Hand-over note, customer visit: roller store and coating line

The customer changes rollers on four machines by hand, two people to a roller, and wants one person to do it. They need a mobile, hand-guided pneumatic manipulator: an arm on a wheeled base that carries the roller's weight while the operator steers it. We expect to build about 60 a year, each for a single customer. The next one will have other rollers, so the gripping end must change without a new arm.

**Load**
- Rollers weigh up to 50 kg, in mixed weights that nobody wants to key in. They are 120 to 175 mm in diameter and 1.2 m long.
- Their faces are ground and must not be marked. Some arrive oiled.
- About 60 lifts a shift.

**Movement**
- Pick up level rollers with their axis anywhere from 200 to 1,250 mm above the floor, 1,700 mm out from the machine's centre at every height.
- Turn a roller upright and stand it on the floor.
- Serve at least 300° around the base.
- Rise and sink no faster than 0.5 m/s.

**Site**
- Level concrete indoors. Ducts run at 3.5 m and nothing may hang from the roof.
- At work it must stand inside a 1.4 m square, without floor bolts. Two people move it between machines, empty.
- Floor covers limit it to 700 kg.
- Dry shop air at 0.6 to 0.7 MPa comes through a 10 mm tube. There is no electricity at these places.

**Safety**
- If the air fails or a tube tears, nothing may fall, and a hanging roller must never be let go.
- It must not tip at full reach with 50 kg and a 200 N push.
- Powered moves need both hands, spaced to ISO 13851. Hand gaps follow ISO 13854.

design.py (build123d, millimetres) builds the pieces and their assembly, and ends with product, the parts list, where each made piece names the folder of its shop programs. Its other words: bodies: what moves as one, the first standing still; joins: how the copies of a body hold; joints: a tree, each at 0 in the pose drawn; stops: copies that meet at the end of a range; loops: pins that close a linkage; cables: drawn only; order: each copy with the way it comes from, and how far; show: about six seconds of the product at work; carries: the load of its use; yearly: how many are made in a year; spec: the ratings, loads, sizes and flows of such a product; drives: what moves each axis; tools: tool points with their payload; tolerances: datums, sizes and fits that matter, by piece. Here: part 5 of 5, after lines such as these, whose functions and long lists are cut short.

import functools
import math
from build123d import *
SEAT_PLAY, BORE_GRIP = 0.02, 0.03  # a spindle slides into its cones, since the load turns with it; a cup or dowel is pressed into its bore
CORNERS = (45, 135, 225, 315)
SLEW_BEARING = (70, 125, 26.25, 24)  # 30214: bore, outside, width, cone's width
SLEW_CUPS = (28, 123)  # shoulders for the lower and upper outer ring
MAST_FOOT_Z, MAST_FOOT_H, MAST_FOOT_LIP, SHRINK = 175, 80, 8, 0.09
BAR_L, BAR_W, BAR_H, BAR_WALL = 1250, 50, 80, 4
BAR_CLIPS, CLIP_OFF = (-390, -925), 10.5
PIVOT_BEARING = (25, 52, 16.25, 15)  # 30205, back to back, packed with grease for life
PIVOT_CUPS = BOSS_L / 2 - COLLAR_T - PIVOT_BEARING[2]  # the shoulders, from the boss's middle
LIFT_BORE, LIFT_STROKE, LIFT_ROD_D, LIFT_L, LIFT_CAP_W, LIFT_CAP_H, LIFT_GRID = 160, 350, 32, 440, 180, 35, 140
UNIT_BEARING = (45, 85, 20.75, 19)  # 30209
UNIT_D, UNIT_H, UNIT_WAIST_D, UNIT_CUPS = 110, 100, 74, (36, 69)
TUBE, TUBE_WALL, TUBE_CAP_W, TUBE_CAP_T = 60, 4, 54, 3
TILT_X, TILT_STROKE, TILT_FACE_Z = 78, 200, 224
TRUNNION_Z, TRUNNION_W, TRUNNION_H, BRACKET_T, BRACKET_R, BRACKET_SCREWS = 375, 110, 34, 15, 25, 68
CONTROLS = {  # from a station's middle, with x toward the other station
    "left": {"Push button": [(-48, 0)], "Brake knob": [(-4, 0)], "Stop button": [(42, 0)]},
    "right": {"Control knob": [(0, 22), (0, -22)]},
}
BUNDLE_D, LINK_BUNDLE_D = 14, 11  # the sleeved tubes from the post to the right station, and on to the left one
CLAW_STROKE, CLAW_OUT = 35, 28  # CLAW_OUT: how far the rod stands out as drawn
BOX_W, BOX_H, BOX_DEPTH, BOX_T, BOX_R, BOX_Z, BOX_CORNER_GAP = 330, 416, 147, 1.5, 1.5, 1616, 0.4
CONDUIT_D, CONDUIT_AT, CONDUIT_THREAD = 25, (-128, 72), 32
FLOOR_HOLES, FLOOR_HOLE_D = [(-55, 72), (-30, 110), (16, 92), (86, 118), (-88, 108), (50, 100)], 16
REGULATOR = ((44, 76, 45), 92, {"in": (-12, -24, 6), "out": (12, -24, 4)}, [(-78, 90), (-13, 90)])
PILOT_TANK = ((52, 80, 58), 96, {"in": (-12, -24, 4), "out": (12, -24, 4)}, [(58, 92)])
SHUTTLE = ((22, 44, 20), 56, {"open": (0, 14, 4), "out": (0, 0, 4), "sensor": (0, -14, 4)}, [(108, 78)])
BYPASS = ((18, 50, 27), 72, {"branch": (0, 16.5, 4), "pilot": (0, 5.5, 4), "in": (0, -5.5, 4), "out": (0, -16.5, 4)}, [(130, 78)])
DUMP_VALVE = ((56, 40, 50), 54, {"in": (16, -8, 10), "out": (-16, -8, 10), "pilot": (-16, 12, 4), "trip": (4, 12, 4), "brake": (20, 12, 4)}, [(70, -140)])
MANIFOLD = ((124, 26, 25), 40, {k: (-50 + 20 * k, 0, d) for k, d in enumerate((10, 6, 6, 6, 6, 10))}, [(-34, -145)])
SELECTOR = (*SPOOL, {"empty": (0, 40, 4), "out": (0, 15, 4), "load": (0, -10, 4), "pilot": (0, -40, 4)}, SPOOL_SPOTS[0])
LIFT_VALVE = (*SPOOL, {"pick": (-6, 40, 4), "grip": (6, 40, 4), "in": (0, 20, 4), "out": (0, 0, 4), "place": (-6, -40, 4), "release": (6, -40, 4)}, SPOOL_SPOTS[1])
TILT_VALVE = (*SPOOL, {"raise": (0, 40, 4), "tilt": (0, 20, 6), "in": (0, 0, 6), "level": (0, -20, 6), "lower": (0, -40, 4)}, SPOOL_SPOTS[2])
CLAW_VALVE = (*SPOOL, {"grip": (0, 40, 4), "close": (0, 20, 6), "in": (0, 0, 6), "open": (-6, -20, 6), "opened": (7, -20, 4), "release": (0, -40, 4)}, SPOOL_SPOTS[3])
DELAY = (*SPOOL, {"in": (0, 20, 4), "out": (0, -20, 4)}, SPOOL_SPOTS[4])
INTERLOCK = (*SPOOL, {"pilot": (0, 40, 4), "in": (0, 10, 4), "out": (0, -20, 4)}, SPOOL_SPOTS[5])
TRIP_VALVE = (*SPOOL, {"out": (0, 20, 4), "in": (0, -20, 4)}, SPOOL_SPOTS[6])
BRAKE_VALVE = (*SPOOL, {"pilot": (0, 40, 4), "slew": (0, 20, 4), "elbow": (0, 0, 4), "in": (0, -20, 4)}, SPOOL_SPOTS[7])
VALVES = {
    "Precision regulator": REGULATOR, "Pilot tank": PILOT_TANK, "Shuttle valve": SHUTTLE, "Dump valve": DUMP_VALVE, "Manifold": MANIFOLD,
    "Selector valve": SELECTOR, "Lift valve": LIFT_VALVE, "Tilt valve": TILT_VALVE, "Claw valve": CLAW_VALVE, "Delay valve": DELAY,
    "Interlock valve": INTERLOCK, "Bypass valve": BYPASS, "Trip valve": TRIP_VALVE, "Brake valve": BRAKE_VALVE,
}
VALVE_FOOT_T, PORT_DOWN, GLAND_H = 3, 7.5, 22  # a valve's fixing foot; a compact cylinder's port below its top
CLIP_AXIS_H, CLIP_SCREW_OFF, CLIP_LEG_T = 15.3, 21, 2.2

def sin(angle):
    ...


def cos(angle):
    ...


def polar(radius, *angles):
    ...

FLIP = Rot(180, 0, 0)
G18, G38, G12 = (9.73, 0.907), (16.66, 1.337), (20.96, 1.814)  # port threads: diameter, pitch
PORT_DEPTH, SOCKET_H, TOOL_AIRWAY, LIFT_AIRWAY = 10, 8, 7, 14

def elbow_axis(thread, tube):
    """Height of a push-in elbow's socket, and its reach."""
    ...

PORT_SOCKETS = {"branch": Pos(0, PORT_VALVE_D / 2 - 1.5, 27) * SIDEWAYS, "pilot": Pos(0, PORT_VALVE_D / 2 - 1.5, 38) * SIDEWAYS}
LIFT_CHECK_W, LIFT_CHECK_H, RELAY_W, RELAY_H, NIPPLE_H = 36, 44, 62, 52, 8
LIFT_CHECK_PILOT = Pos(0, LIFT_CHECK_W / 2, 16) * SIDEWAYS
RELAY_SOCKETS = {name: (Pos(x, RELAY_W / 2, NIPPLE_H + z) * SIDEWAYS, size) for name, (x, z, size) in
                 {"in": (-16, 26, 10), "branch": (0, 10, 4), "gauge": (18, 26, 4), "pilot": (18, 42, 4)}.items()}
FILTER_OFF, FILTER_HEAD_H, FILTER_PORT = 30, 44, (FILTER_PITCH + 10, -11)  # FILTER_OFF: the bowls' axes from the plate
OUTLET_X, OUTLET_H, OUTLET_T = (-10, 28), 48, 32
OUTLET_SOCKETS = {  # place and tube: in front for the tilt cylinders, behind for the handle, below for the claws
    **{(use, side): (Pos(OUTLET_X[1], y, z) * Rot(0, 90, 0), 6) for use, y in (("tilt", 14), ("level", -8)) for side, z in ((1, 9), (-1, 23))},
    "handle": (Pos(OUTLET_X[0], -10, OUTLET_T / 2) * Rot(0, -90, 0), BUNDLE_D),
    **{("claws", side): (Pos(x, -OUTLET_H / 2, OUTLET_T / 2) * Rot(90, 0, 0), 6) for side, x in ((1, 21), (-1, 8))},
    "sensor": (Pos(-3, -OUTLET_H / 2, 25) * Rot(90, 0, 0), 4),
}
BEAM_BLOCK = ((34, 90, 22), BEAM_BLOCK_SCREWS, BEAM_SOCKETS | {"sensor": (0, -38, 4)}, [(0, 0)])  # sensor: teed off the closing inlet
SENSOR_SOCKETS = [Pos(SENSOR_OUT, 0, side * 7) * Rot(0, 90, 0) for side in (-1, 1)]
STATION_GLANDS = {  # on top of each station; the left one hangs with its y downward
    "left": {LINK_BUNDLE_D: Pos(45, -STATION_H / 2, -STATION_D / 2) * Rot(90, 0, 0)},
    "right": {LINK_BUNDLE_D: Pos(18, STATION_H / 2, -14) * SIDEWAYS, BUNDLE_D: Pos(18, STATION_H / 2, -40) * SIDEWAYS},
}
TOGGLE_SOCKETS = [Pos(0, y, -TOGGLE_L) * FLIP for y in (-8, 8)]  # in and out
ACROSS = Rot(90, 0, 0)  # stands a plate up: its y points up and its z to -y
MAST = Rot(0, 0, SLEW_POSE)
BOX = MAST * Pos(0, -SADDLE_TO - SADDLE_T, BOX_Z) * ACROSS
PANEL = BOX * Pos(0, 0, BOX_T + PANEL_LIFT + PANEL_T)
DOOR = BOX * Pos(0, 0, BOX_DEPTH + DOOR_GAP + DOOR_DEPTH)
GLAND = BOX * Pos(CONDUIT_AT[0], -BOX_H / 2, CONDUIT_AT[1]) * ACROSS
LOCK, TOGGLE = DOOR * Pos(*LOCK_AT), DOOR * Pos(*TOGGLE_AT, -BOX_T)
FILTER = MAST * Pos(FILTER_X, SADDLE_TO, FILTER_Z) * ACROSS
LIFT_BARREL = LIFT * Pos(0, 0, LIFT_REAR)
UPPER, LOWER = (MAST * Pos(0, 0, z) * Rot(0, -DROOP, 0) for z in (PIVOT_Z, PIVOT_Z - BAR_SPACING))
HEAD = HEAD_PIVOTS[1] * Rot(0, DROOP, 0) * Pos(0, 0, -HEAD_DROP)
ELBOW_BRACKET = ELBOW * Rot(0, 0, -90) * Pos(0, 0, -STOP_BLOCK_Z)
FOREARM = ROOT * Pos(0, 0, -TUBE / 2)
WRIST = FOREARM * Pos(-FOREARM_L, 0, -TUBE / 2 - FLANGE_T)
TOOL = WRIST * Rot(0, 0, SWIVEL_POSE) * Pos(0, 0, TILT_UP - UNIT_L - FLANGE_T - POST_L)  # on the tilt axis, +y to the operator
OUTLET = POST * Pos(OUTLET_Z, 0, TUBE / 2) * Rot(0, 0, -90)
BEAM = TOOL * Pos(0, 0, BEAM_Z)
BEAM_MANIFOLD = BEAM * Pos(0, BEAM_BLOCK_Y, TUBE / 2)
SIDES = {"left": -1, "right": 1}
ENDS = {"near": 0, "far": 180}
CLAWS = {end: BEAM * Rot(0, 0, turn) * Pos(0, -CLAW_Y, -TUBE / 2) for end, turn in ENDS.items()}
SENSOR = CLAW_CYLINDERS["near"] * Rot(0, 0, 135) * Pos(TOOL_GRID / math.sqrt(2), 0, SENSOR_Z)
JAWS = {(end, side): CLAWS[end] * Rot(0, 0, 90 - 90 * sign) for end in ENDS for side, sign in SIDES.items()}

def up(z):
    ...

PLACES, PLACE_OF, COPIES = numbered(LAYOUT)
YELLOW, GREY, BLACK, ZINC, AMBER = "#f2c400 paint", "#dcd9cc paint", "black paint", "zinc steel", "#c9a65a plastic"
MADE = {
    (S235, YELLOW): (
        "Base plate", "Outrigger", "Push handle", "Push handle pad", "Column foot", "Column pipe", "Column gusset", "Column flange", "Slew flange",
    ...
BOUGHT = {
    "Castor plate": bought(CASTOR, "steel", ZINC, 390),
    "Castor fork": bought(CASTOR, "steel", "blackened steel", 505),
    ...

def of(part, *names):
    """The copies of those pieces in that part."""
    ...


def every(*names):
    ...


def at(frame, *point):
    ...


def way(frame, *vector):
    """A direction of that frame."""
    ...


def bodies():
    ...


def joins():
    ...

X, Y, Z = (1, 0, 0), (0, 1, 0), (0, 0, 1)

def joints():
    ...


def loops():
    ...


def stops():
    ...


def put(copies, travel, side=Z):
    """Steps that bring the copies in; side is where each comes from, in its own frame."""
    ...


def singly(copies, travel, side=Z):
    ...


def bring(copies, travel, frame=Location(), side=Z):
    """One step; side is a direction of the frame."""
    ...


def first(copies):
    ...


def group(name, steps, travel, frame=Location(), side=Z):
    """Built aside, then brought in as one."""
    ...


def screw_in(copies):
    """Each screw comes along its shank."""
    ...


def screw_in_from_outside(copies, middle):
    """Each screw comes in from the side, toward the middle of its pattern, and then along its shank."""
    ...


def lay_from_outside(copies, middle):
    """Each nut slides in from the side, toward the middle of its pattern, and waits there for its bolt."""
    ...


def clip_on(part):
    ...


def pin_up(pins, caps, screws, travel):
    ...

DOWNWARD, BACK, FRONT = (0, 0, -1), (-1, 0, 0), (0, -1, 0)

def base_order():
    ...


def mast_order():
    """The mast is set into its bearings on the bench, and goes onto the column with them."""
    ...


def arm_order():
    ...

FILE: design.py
def swivel_order(case, core, welded=(), fitted=()):
    upper_cone, lower_cone = of(core, "Swivel bearing cone")
    steps = [*first(of(case, "Swivel housing")), *put(of(case, "Stop block"), 20, X), *welded, *put(of(case, "Stop pad"), 10)]
    steps += [*put(of(case, "Swivel bearing cup") + [lower_cone], 40), *put(of(case, "Swivel seal", "Grease nipple"), 10), *fitted]
    spindle = first(of(core, "Swivel spindle")) + put(of(core, "Stop post"), 10) + screw_in(of(core, "Stop post screw"))
    steps += group(f"{core} spindle", spindle, 105, side=DOWNWARD) + put([upper_cone], 40)
    return steps + put(of(core, "Swivel tab washer"), 20) + put(of(core, "Swivel lock nut"), 20)


def forearm_order():
    brake = first(every("Elbow brake body", "Elbow brake rod")) + bring(every("Elbow pad", "Elbow lining"), 10, side=DOWNWARD) + put(of("head", "Brake fitting"), 10)
    fitted = group("elbow brake", brake, 50, ELBOW_BRACKET, X) + screw_in(every("Elbow brake screw"))
    elbow = swivel_order("head", "forearm", put(every("Elbow brake plate"), 40, X), fitted)
    steps = group("elbow unit", elbow, 10, side=DOWNWARD) + screw_in(of("head", "Housing bolt"))
    steps += singly(of("head", "Housing nut"), 15) + put(every("Elbow disc"), 15, DOWNWARD)
    tube = first(every("Forearm")) + put(every("Root flange") + of("forearm", "Tube cap"), 20) + put(every("Tip flange"), 20, DOWNWARD)
    tube += clip_on("forearm")
    steps += group("forearm", tube, 10, side=DOWNWARD) + screw_in(every("Elbow bolt", "Root screw")) + singly(of("forearm", "Spindle nut"), 15)
    steps += group("wrist unit", swivel_order("forearm", "post"), 10, side=DOWNWARD) + put(of("forearm", "Washer"), 5) + put(every("Flange jack nut"), 10)
    steps += screw_in(of("forearm", "Housing bolt", "Tip screw", "Flange jack screw"))
    return steps + singly(of("forearm", "Housing nut"), 15)


def tool_order():
    bushes, brackets = of("post", "Flanged bush"), every("Trunnion bracket")
    post = first(every("Post")) + put(every("Post flange"), 20) + put(every("Tilt boss"), 90) + put(every("Handle arm"), 20, X) + put(of("post", "Tube cap"), 10)
    post += put(every("Stop ear"), 20, FRONT) + put(bushes[:2], 20) + put(every("Tilt stop nut"), 10) + screw_in(every("Tilt stop screw"))
    post += clip_on("post") + put(every("Tube outlet"), 10) + screw_in(of("post", "Block screw"))
    steps = group("post", post, 15, side=DOWNWARD) + lay_from_outside(of("post", "Spindle nut"), WRIST) + screw_in_from_outside(every("Post bolt"), WRIST)
    frame = first(every("Cross bar")) + bring(every("Inner lever"), 20) + put(every("Outer lever")[:1], 20) + put(every("Outer lever")[1:], 20, DOWNWARD)
    frame += put(every("Beam plate"), 20, DOWNWARD) + put(every("Striker"), 20)
    steps += group("tilt frame", frame, 170, side=DOWNWARD) + pin_up(every("Tilt shaft"), of("tilt frame", "Pin cap"), of("tilt frame", "Pin screw"), 215)
    drive = first(every("Cross plate")) + put(every("Thrust pin"), 15) + put(brackets[::3], 20, Y) + screw_in(every("Sunk bracket screw")) + put(bushes[2::3], 20)
    for k, (side, sign) in enumerate(SIDES.items()):
        cylinder = first(of(f"{side} tilt barrel", "Tilt cylinder caps", "Tilt cylinder barrel", "Tilt trunnion") + of(f"{side} tilt rod", "Tilt rod"))
        cylinder += put(of(f"{side} tilt barrel", "Port check valve"), 10) + bring(of(f"{side} tilt rod", "Tool rod nut"), 45, side=DOWNWARD)
        cylinder += bring(of(f"{side} tilt rod", "Tilt rod end") + [every("Tilt rod end ball")[k]], 35, side=DOWNWARD)
        drive += group(f"{side} tilt cylinder", cylinder, 25, TOOL, (sign, 0, 0))
        drive += group(f"{side} outer bracket", first([brackets[1 + k]]) + put([bushes[3 + k]], 20), 25, TOOL, (sign, 0, 0))
    steps += group("tilt drive", drive + screw_in(every("Bracket screw")), 80, TOOL, Y) + put(every("Post clamp"), 20) + screw_in(every("Post clamp screw"))
    steps += singly(every("Tilt spacer"), 60, X)
    for pin, sign in zip(every("Tilt pin"), SIDES.values()):
        steps += bring([pin], 65, TOOL, (sign, 0, 0))
    steps += put(every("Tilt circlip"), 6)
    handle = first(every("Handle loop")) + put(every("Handle foot"), 20, FRONT) + put(every("Left control plate", "Right control plate"), 20) + put(every("Button collar"), 20)
    stations = [one for side in SIDES for one in put(every(f"{side.title()} station", *CONTROLS[side]), 35, DOWNWARD)] + screw_in(every("Station screw"))
    steps += group("handle", handle, 120, TOOL, Y) + put(of("post/handle", "Clamp plate"), 5) + screw_in(of("post/handle", "Clamp screw")) + stations
    beam = first(every("Beam")) + put(of("tilt frame", "Tube cap", "Beam pad"), 10) + put(every("Beam manifold"), 10) + screw_in(of("tilt frame", "Block screw"))
    return steps + group("beam", beam, 20, side=DOWNWARD) + put(of("tilt frame", "Washer"), 5) + screw_in(every("Beam screw"))


def claw_order(end):
    part, rod = f"tilt frame/{end}", f"{end} claw rod"
    steps = first(of(part, "Claw plate")) + put(of(part, "Claw cheek"), 20, FRONT) + put(of(part, "Claw bush"), 12)
    steps += put(of(part, "Claw cylinder caps", "Claw cylinder barrel") + of(rod, "Claw rod"), 170) + screw_in(of(part, "Claw cylinder screw"))
    steps += put(of(part, "Port check valve"), 10) + bring(of(rod, "Tool rod nut"), 35, side=DOWNWARD) + bring(of(rod, "Crosshead"), 50, side=DOWNWARD)
    steps += put(of(rod, "Sole pad"), 10, DOWNWARD)
    for k, side in enumerate(SIDES):
        jaw, link, frame = f"{end} {side} jaw", f"{end} {side} link", JAWS[end, side]
        for n, (plate, sense) in enumerate(zip(of(link, "Claw link"), (FRONT, Y)), 1):
            steps += group(f"{link} {n}", first([plate]) + put(of(link, "Claw bush")[n - 1::2], 12), 20, frame, sense)
        steps += put([of(rod, "Link pin")[k]], 62) + put(of(rod, "Claw circlip")[2 * k:2 * k + 2], 6) + bring(of(jaw, "Link sleeve"), 30, frame, X)
        plates = first(of(jaw, "Jaw tip")) + put(of(jaw, "Jaw plate")[:1], 10) + put(of(jaw, "Jaw plate")[1:], 10, DOWNWARD) + put(of(jaw, "Jaw stay"), 40, X)
        plates += screw_in(of(jaw, "Jaw stay screw")) + put(of(jaw, "Jaw pad"), 10) + screw_in(of(jaw, "Pad screw")) + put(of(jaw, "Finger strip"), 10)
        steps += group(jaw, plates, 70, frame, X) + put(of(jaw, "Jaw pin"), 80) + put(of(jaw, "Claw circlip"), 6)
    if end == "near":
        steps += put(every("Claw sensor"), 15, X)
    return group(f"{end} claw", steps, 70, CLAWS[end], FRONT) + put(of(part, "Clamp plate"), 20) + screw_in(of(part, "Clamp screw"))


def air_order():
    weights = every("Weight")
    steps = bring(weights[:1], 170, UPPER, X) + put(weights[1:3], 20) + put(weights[3:], 20) + screw_in(every("Weight bolt")) + put(every("Weight nut"), 40)
    steps += put(every("Air tank"), 20, Y) + screw_in(every("Tank screw")) + put(every("Shut-off valve", "Tank fitting", "Safety valve"), 10)
    steps += bring(every("Filter heads", "Filter bowl", "Bowl guard"), 20, FILTER) + screw_in(every("Filter screw"))
    box = first(every("Control box")) + put(every("Lock keeper"), 20) + put(every("Conduit gland"), 15) + put(every("Grommet"), 15, DOWNWARD) + put(every("Gland nut"), 12)
    panel = first(every("Valve panel")) + put(every(*VALVES), 10) + screw_in(every("Valve screw"))
    steps += group("box", box, 20, BOX) + put(every("Panel spacer"), 170)
    steps += group("valve panel", panel, 170, BOX) + screw_in(every("Box screw"))
    door = first(every("Box door")) + bring(every("Lock body", "Lock plug"), 30, DOOR) + put(every("Lock nut"), 30) + put(every("Lock cam"), 10, DOWNWARD)
    door += screw_in(every("Cam screw")) + put(every("Toggle valve"), 35, DOWNWARD) + put(every("Toggle nut"), 30)
    past_keeper = [[length * v for v in way(BOX, *side)] for length, side in ((20, BACK), (45, Z))]
    return steps + [{"group": "door", "steps": door}, {"put": ["@door"], "path": past_keeper}] + put(every("Hinge rivet"), 10)


# Air tubes


def spot(body, frame, point, heading=None):
    return body, at(frame, *point), heading and way(frame, *heading)


def mouth(body, place):
    """Where a tube leaves a socket along the place's z."""
    return spot(body, place, (0, 0, 0), Z)


def elbow_mouth(body, copy, thread, size):
    high, reach = elbow_axis(thread, size)
    return spot(body, PLACE_OF[copy], (reach, 0, high), X)


def valve_mouth(valve, name, k=0, body="mast", frame=PANEL):
    (_, _, height), _, sockets, spots = valve
    return mouth(body, frame * Pos(*spots[k]) * Pos(*sockets[name][:2], height + SOCKET_H))


def run(body, frame, *points):
    return [spot(body, frame, point) for point in points]


def tube(d, *points, finish="black rubber"):
    """From one mouth to another; a point without a heading takes that from its neighbours."""
    through = []
    for k, (body, point, heading) in enumerate(points):
        if heading is None:
            before, here, after = (Vector(p[1]) for p in points[k - 1:k + 2])
            heading = [round(v, 4) for v in ((here - before).normalized() + (after - here).normalized()).normalized()]
        through.append([body, point, [-v for v in heading] if k == len(points) - 1 else heading])
    return {"d": d, "finish": finish, "through": through}


BOX_LOOP = [(-144, -168, 1320), (-200, -160, 1248), (-294, -140, 1220), (-376, -120, 1268), (-398, -100, 1380), (-378, -80, 1521), (-322, -55, 1650)]
BAR_LOOP = [(-262, -35, 1757), (-272, -16, 1848)]


def clipped_in(body, sense, beside=0):
    return [spot(body, PLACE_OF[copy], (beside, 0, CLIP_AXIS_H), (0, sense, 0)) for copy in of(body, "Conduit clip")]


def conduit():
    bar_clips, arm_clips, post_clips = clipped_in("lower bar", -1), clipped_in("forearm", -1), clipped_in("post", 1)
    side, under = CLIP_SCREW_OFF - CLIP_OFF, -TUBE / 2 - CLIP_AXIS_H
    return tube(
        CONDUIT_D, mouth("mast", GLAND * up(GLAND_H)), *run("mast", MAST, *BOX_LOOP), *run("lower bar", MAST, *BAR_LOOP), *bar_clips,
        *run("lower bar", MAST, (-943, 20, 1662)), *run("head", MAST, (-981, 75, 1564), (-979, 118, 1450), (-952, 98, 1325)),
        *run("forearm", MAST, (-972, 11, 1255), (-1055, -55, 1260), (-1134, -58, 1296)), *arm_clips[:2],
        *run("forearm", FOREARM, (-455, -side, under - 14)), arm_clips[2], *run("forearm", FOREARM, (-697, -53, -46), (-747, -98, -62)),
        *run("post", TOOL, (-84, -115, 674), (-95, -98, 628)), post_clips[0],
        spot("post", TOOL, (-56, -side, TRUNNION_Z + 34), DOWNWARD), spot("post", TOOL, (-56, -side, TRUNNION_Z - 34)), post_clips[1],
        mouth("post", OUTLET * Pos(side, OUTLET_H / 2, CLIP_AXIS_H) * Rot(-90, 0, 0)),
    )


def box_tubes():
    def arch(start, end, rise):
        """From one valve's socket to another's; each is a valve, a socket and, of two such valves."""
        a, b = valve_mouth(*start), valve_mouth(*end)
        middle = (Vector(a[1]) + Vector(b[1])) / 2 + rise * Vector(way(PANEL, *Z))
        return tube(start[0][2][start[1]][2], a, ("mast", [round(v, 1) for v in middle], None), b, finish="blue plastic")

    def core(d, start, k, place):
        """A core of the conduit, as far as the gland."""
        above = spot("mast", GLAND, (*place, -45), Z)
        return tube(d, *start, spot("mast", BOX, (CONDUIT_AT[0] + 14 + 7 * (k % 4), -112, 90 + 10 * (k // 4))), above, mouth("mast", GLAND * Pos(*place, -10) * FLIP), finish="blue plastic")

    links = [
        ((DUMP_VALVE, "out"), (MANIFOLD, 0), 62), ((DUMP_VALVE, "trip"), (TRIP_VALVE, "in"), 34), ((DUMP_VALVE, "brake"), (BRAKE_VALVE, "in"), 34),
        ((MANIFOLD, 1), (REGULATOR, "in", 0), 80), ((MANIFOLD, 2), (REGULATOR, "in", 1), 86), ((MANIFOLD, 3), (TILT_VALVE, "in"), 52), ((MANIFOLD, 4), (CLAW_VALVE, "in"), 46),
        ((REGULATOR, "out", 0), (SELECTOR, "empty"), 34), ((REGULATOR, "out", 1), (LIFT_VALVE, "in"), 46), ((LIFT_VALVE, "out"), (SELECTOR, "load"), 18),
        ((SELECTOR, "out"), (PILOT_TANK, "in"), 62), ((LIFT_VALVE, "grip"), (CLAW_VALVE, "grip"), 28), ((LIFT_VALVE, "release"), (INTERLOCK, "in"), 56),
        ((INTERLOCK, "out"), (DELAY, "in"), 26), ((DELAY, "out"), (CLAW_VALVE, "release"), 20),
        ((CLAW_VALVE, "opened"), (SHUTTLE, "open"), 70), ((SHUTTLE, "out"), (SELECTOR, "pilot"), 98),
        ((BYPASS, "branch"), (SHUTTLE, "sensor"), 22), ((BYPASS, "out"), (INTERLOCK, "pilot"), 28),
    ]

    def over(end, *points):
        return [valve_mouth(*end), *run("mast", PANEL, *points)]

    working = [over((TILT_VALVE, "tilt"), (-58, -42, 80)), over((TILT_VALVE, "level"), (-68, -72, 76)), over((CLAW_VALVE, "close"), (-36, -40, 86)), over((CLAW_VALVE, "open"), (-48, -72, 82))]
    signals = [
        over((LIFT_VALVE, "pick"), (-96, -30, 84)), over((LIFT_VALVE, "place")), over((TILT_VALVE, "raise"), (-62, -28, 92)), over((TILT_VALVE, "lower"), (-64, -84, 72)),
        over((TRIP_VALVE, "out"), (30, -44, 104)), over((DUMP_VALVE, "pilot"), (10, -108, 104)), over((BYPASS, "pilot"), (84, 40, 94), (-20, -40, 114)),
        [mouth("door", TOGGLE * TOGGLE_SOCKETS[0] * up(SOCKET_H)), *run("door", DOOR, (55, -58, -58), (-40, -60, -34))],
    ]
    places = polar(4.3, 0, 90, 180, 270) + polar(8.5, *(corner + side * 18 for corner in CORNERS for side in (-1, 1)))
    return [arch(*link) for link in links] + [core(6 if k < 4 else 4, start, k, place) for k, (start, place) in enumerate(zip(working + signals, places))]


def mast_tubes():
    def floor(k, heading):
        x, z = FLOOR_HOLES[k]
        return spot("mast", BOX, (x, -BOX_H / 2, z), (0, heading, 0))

    def behind(points):
        return [(x, y + beside, z) for x, y, z in points]

    def relay(name):
        return mouth("lift barrel", PLACE_OF["Relay valve-1"] * RELAY_SOCKETS[name][0] * up(SOCKET_H))

    def round_cylinder(rise, name):
        x, _, z = RELAY_SOCKETS[name][0].position
        way_round = [(200, -148, 1374), (290, -122, 1386), (366, -92, 1402), (390, 0, 1422), (368, 102, 1462)]
        return [*run("mast", MAST, *[(u, v, w + rise) for u, v, w in way_round]),
                spot("lift barrel", LIFT_BARREL, (x + 12, LIFT_CAP_W / 2 + LIFT_CHECK_H + z - 4, LIFT_L / 2 + rise)), relay(name)]

    inlet, outlet = (mouth("mast", FILTER * Pos(side * FILTER_PORT[0], FILTER_PORT[1] - SOCKET_H, FILTER_OFF) * ACROSS) for side in (-1, 1))
    tank_in, tank_out = (elbow_mouth("mast", copy, G12, 10) for copy in every("Shut-off valve", "Tank fitting"))
    coil = [(-104 + 40 * cos(45 * k), -172 - 1.4 * k, 964 - 52 * sin(45 * k)) for k in range(17)]
    lead_end = MAST * Pos(-64, -196, 835)
    beside = CLIP_AXIS_H + 3  # the elbow brake's tube is tied to the back of the conduit
    return [
        tube(10, inlet, *run("mast", MAST, (-198, 20, 1540), (-172, -80, 1425), (-110, -120, 1362), (-72, -160, 1240), (-64, -170, 1080), *coil, (-64, -196, 880)), mouth("mast", lead_end)),
        tube(15, mouth("mast", lead_end * FLIP), mouth("mast", lead_end * up(-40)), finish=ZINC),  # the plug for the shop's quick coupling
        tube(10, outlet, *run("mast", MAST, (-84, 66, 1530), (-50, 104, 1455), (35, 125, 1435), (102, 172, 1480)), tank_in),
        tube(10, tank_out, *run("mast", MAST, (135, 115, 1700), (150, 60, 1540), (150, -10, 1385), (132, -110, 1326), (98, -196, 1350)), floor(3, 1), valve_mouth(DUMP_VALVE, "in")),
        tube(10, valve_mouth(MANIFOLD, 5), floor(2, -1), *run("mast", MAST, (40, -186, 1362), (115, -170, 1354)), *round_cylinder(0, "in")),
        tube(4, relay("branch"), spot("lift barrel", PLACE_OF["Lift check valve-1"], (0, RELAY_W / 2 + 26, 36)),
             mouth("lift barrel", PLACE_OF["Lift check valve-1"] * LIFT_CHECK_PILOT * up(SOCKET_H))),
        tube(4, valve_mouth(PILOT_TANK, "out"), *run("mast", PANEL, (50, 20, 118), (-20, -100, 108), (-50, -170, 68)), floor(0, -1),
             *run("mast", MAST, (-30, -170, 1376), (66, -168, 1378)), *round_cylinder(10, "pilot")),
        tube(4, valve_mouth(BYPASS, "in"), *run("mast", PANEL, (108, 44, 84), (44, -30, 88), (44, -130, 94)), floor(5, -1),
             spot("mast", MAST, (80, -192, 1378)), *round_cylinder(18, "gauge")),
        tube(4, mouth("door", TOGGLE * TOGGLE_SOCKETS[1] * up(SOCKET_H)), *run("door", DOOR, (55, -40, -58), (-60, -34, -32)),
             *run("mast", PANEL, (-122, -6, 122), (-70, 22, 112), (76, 12, 84)), valve_mouth(BRAKE_VALVE, "pilot")),
        tube(4, valve_mouth(BRAKE_VALVE, "slew"), *run("mast", PANEL, (80, -50, 96), (-10, -150, 112)), floor(1, -1),
             *run("mast", MAST, (-30, -185, 1270), (-62, -150, 1170)), elbow_mouth("mast", "Brake fitting-1", G18, 4)),
        tube(4, valve_mouth(BRAKE_VALVE, "elbow"), *run("mast", PANEL, (78, -62, 106), (-60, -140, 118)), floor(4, -1),
             spot("mast", MAST, (-104, -175, 1350)), *run("mast", MAST, *behind(BOX_LOOP[1:])), *run("lower bar", MAST, *behind(BAR_LOOP)),
             *clipped_in("lower bar", -1, beside), *run("lower bar", LOWER, (250 - BAR_L, 34, -BAR_H / 2), (150 - BAR_L, 48, -15)),
             *run("head", HEAD, (66, 62, 90), (84, 66, 0), (88, 20, -42), (80, -58, -40), (60, -102, -14)), elbow_mouth("head", "Brake fitting-2", G18, 4)),
    ]


def tool_tubes():
    def outlet(name):
        return mouth("post", OUTLET * OUTLET_SOCKETS[name][0] * up(SOCKET_H))

    def manifold(name):
        return valve_mouth(BEAM_BLOCK, name, 0, "tilt frame", BEAM_MANIFOLD)

    def hanging(side):
        return run("post", TOOL, (-45, -34 - 5 * side, 110), (-34 + 3 * side, -87 - 4 * side, 45)) + run("tilt frame", TOOL, (8 + 4 * side, -148, -45))

    def cross_pilots(body, valves, way_there):
        """The air to each port of a cylinder opens the check valve in the other; the way lies in the frame of the first valve."""
        ends = [[mouth(body, PLACE_OF[valve] * place * up(SOCKET_H)) for place in PORT_SOCKETS.values()] for valve in valves]
        return [tube(4, ends[0][k], *run(body, PLACE_OF[valves[0]], *way_there(k)), ends[1][1 - k]) for k in (0, 1)]

    def gland(side, size):
        return mouth("post", PLACE_OF[f"{side.title()} station-1"] * STATION_GLANDS[side][size] * up(SOCKET_H))

    found = []
    for name, side in SIDES.items():
        body = f"{name} tilt barrel"
        valves = of(body, "Port check valve")
        front, top = (elbow_mouth(body, copy, G38, 6) for copy in valves)
        low = [(-70, -58, 176), (-80, -25, 160), (-78, 30, 170)] if side < 0 else [(-30, -62, 160), (5, -62, 128), (50, -48, 135), (76, 15, 165)]
        high = [(-70, -58, 212), (-98, -18, 232)] if side < 0 else [(-12, -58, 210), (30, -50, 214), (52, -10, 236)]
        found.append(tube(6, outlet(("level", side)), *run("post", TOOL, *low), front))
        found.append(tube(6, outlet(("tilt", side)), *run("post", TOOL, *high), *run(body, TOOL, (TILT_X * side - 16, 48, 295), (TILT_X * side, 50, TRUNNION_Z)), top))
        found += cross_pilots(body, valves[::-1], lambda k: [(x, 34 + 6 * k, z) for x, z in ((26, 24 + 8 * k), (88, 13), (196, 13), (256, 32 - 8 * k))])
    for end, sense in zip(ENDS, (-1, 1)):
        valves = of(f"tilt frame/{end}", "Port check valve")
        found += cross_pilots("tilt frame", valves[::sense], lambda k: [(-16 - 3 * k, 34 + 3 * k, 27 + 11 * k), (-32 - 6 * k, 14, 28 + 10 * k), (-20 - 6 * k, -48, 36 - 6 * k)])
        for side, valve in zip(SIDES.values(), valves):
            if end == "near":
                way_there = [(8 + 8 * side, -225, 88)] + ([(40, -320, 102)] if side > 0 else [(40, -284, 72), (64, -370, 4)])
            else:
                way_there = [(35 + 8 * side, -135, 78), (62 + 4 * side, -112, 25), (44 + 4 * side, 0, 5), (52 + 4 * side, 200, 15), (60, 320, 70 if side > 0 else 5)]
            found.append(tube(6, manifold((end, side)), *run("tilt frame", BEAM, *way_there), elbow_mouth("tilt frame", valve, G38, 6)))
    found += [tube(6, outlet(("claws", side)), *hanging(side), manifold(("in", side))) for side in SIDES.values()]
    sensor = [mouth("tilt frame", SENSOR * place * up(SOCKET_H)) for place in SENSOR_SOCKETS]
    along_beam = [run("tilt frame", BEAM, (66, -395, 28 + 12 * k), (52, -310, 76 + 8 * k)) for k in (0, 1)]
    found.append(tube(4, sensor[0], *along_beam[0], spot("tilt frame", BEAM, (16, -224, 80)), manifold("sensor")))
    found.append(tube(4, sensor[1], *along_beam[1], spot("tilt frame", BEAM, (26, -200, 100)), *hanging(-3)[::-1], outlet("sensor")))
    found.append(tube(BUNDLE_D, outlet("handle"), *run("post", TOOL, (-44, 110, 180), (-56, 290, 176), (-62, 385, 150), (-36, 452, 120)), gland("right", BUNDLE_D)))
    return found + [tube(LINK_BUNDLE_D, gland("right", LINK_BUNDLE_D), *run("post", TOOL, (-50, 466, 130), (-140, 462, 124)), gland("left", LINK_BUNDLE_D))]


def pose(slew=0, lift=0, elbow=0, swivel=0, tilt=0, claws=0):
    return {"slew": slew, "lift": lift, "elbow": elbow, "swivel": swivel, "tilt": tilt, "near claw": claws, "far claw": claws}


def tolerances():
    """The bearing seats and the mast's shrink fit: each holds its size to half its grip or play."""
    def seats(d, *heights):
        return [{"at": [0, 0, z], "d": d, "size": "JS6", "ra": 1.6} for z in heights]

    features = {
        "Slew housing": seats(SLEW_BEARING[1] - BORE_GRIP, SLEW_CUPS[0] - 10, SLEW_CUPS[1] + 10),
        "Swivel housing": seats(UNIT_BEARING[1] - BORE_GRIP, 10 - UNIT_CUPS[0], -10 - UNIT_CUPS[1]),
        "Bar boss": seats(PIVOT_BEARING[1] - BORE_GRIP, -PIVOT_CUPS - 6, PIVOT_CUPS + 6),
        "Mast foot": seats(SLEW_BEARING[0], MAST_FOOT_H / 2),
        "Slew spindle": seats(SLEW_BEARING[0] - SEAT_PLAY, SLEW_CUPS[1]) + seats(SLEW_BEARING[0] + SHRINK, MAST_FOOT_Z + MAST_FOOT_H / 2),
        "Swivel spindle": seats(UNIT_BEARING[0] - SEAT_PLAY, -UNIT_CUPS[1]),
    }
    return {name: {"features": found} for name, found in features.items()}


# Rollers of 105 to 195 mm lie on rubber at all six places: 42 to 66 mm up the fingers, and under the crossheads. At 0.6 MPa the claws press on them with 2.7 to 3.7 kN in all.
# Upright they hang by friction: twice their weight needs 0.37, which the rubber has on dry steel. Oiled rollers are carried level.
PAYLOAD = 50  # kg
ROLLER = BEAM * up(-TUBE / 2 - 230)  # the axis of a roller in the claws
TANK_MOUTHS = [at(place, 10, 0, elbow_axis(G12, 10)[0]) for place in PLACES["Shut-off valve"] + PLACES["Tank fitting"]]

product = {
    "name": "Mobile pneumatic roller handling manipulator",
    "yearly": 60,

    "pieces": {name: {"folder": name.lower().replace(" ", "_"), "material": material, "finish": finish}
               for (material, finish), names in MADE.items() for name in names} | BOUGHT,
    "bodies": bodies(),
    "joins": joins(),
    "joints": joints(),
    "loops": loops(),
    "stops": stops(),
    # Drives at 0.5 MPa and the shortest lever, and at 0.7 MPa for the peak; the lift at its limit and its relief pressure, with the bars level, where most is asked of it.
    # "brake" is a pilot-operated check valve in the cylinder's port, which shuts the air in
    "drives": [
        {"joint": "lift", "by": ["Lift barrel-1", "Lift rod-1"], "rated": 1870, "peak": 2000, "speed": 23, "brake": True},
        {"joint": "tilt", "by": ["Tilt cylinder caps-1", "Tilt rod-1"], "rated": 400, "peak": 560, "speed": 30, "brake": True},
        *[{"joint": f"{end} claw", "by": of(f"tilt frame/{end}", "Claw cylinder caps") + of(f"{end} claw rod", "Claw rod"),
           "rated": 2500, "peak": 3500, "speed": 30, "brake": True} for end in ENDS],
        {"joint": "slew brake", "by": ["Slew brake body-1", "Slew brake rod-1"], "rated": 1520, "peak": 2140, "speed": 10},
        {"joint": "elbow brake", "by": ["Elbow brake body-1", "Elbow brake rod-1"], "rated": 600, "peak": 850, "speed": 10},
    ],
    "tools": [{"on": "Beam-1", "at": at(ROLLER), "payload_kg": PAYLOAD}],
    # One supply: shop air, 0.6 to 0.7 MPa, 600 l/min, by the 10 mm lead > filter set with check valve > lockable shut-off valve, which vents all behind it
    #   > tank with safety valve > dump valve > manifold. Nothing is electric.
    # Stop: tank > trip valve, open above 0.45 MPa > stop button > the dump valve's pilot. The button, a failed supply or a torn signal tube vents the manifold at once:
    #   the check valves in the ports of the lift, tilt and claw cylinders shut, each axis stays where it is, and the brakes go on.
    # Brakes: tank > brake valve, normally open > both cylinders, 4 mm. Its pilot frees them: stop button > brake knob on the handle > toggle on the door.
    #   With the lead off, the tank keeps them on for wheeling; nothing else draws on it then.
    # Lift: manifold > 10 mm tube > relay > check valve > rod side, the last three screwed together. The relay copies the pilot tank's pressure, and its throttles
    #   hold rising and sinking to 0.5 m/s. The check valve's pilot is branched off ahead of the relay's non-return inlet, so it also shuts if that tube bursts.
    #   The selector ties the pilot tank to the first regulator (0.16 MPa, the empty tool) while the claws are open or the sensor finds them shut on nothing,
    #   and for 1.5 s after; otherwise to the lift valve, which fills and vents it at 0.02 MPa/s. The lift valve draws on the second regulator, sealed at 0.29 MPa,
    #   and the pilot tank blows off at 0.31: the arm lifts about 80 kg at most, and would tip at 108.
    # Handle: the left hand holds the enabling button, which feeds the right station's two knobs; these spring back when let go.
    #   Pick: the claw valve shuts the claws; held on, the lift valve raises the pressure until the roller, whatever it weighs, floats and the knob is let go.
    #   Place: the lift valve lowers the pressure. The claws open only when the interlock has found the cylinder under 0.14 MPa, less than the empty tool needs,
    #   for the delay valve's 1.5 s on end; a hanging load dips under that for 0.6 s at most.
    #   A torn gauge tube reads as no pressure and lets the release through, so the interlock has yet to move onto the lift cylinder.
    #   The interlock's pilot runs through the bypass valve, which vents it while the sensor is on: claws that have shut on nothing open with the arm afloat.
    #   Tilt and level: tilt valve > both cylinders through their flow controls; let go, the beam stops on its check valves.
    # The conduit, 21 mm inside, holds twelve cores: close, open, tilt and level of 6 mm; button supply, stop, brake, pick, place, two tilt pilots and sensor of 4 mm.
    "cables": [conduit(), *box_tubes(), *mast_tubes(), *tool_tubes()],
    "order": base_order() + mast_order() + arm_order() + forearm_order() + tool_order() + claw_order("near") + claw_order("far") + air_order(),
    "show": [
        {"move": pose(lift=8, claws=-CLAW_OUT), "seconds": 0.8},
        {"move": pose(claws=-CLAW_OUT), "seconds": 0.5},
        {"move": pose(), "seconds": 0.8},
        {"move": pose(lift=38, elbow=40), "seconds": 1.7},
        {"move": pose(lift=38, elbow=40, slew=50, swivel=-45, tilt=90), "seconds": 3},
    ],
    "carries": [{"on": every("Finger strip"), "newtons": round(9.81 * PAYLOAD)}],
    "tolerances": tolerances(),
    "spec": {
        "grams": 600000,
        "flows": [{"of": "air", "bar": 7, "in": TANK_MOUTHS[0], "out": TANK_MOUTHS[1], "bore": 6}],
    },
}
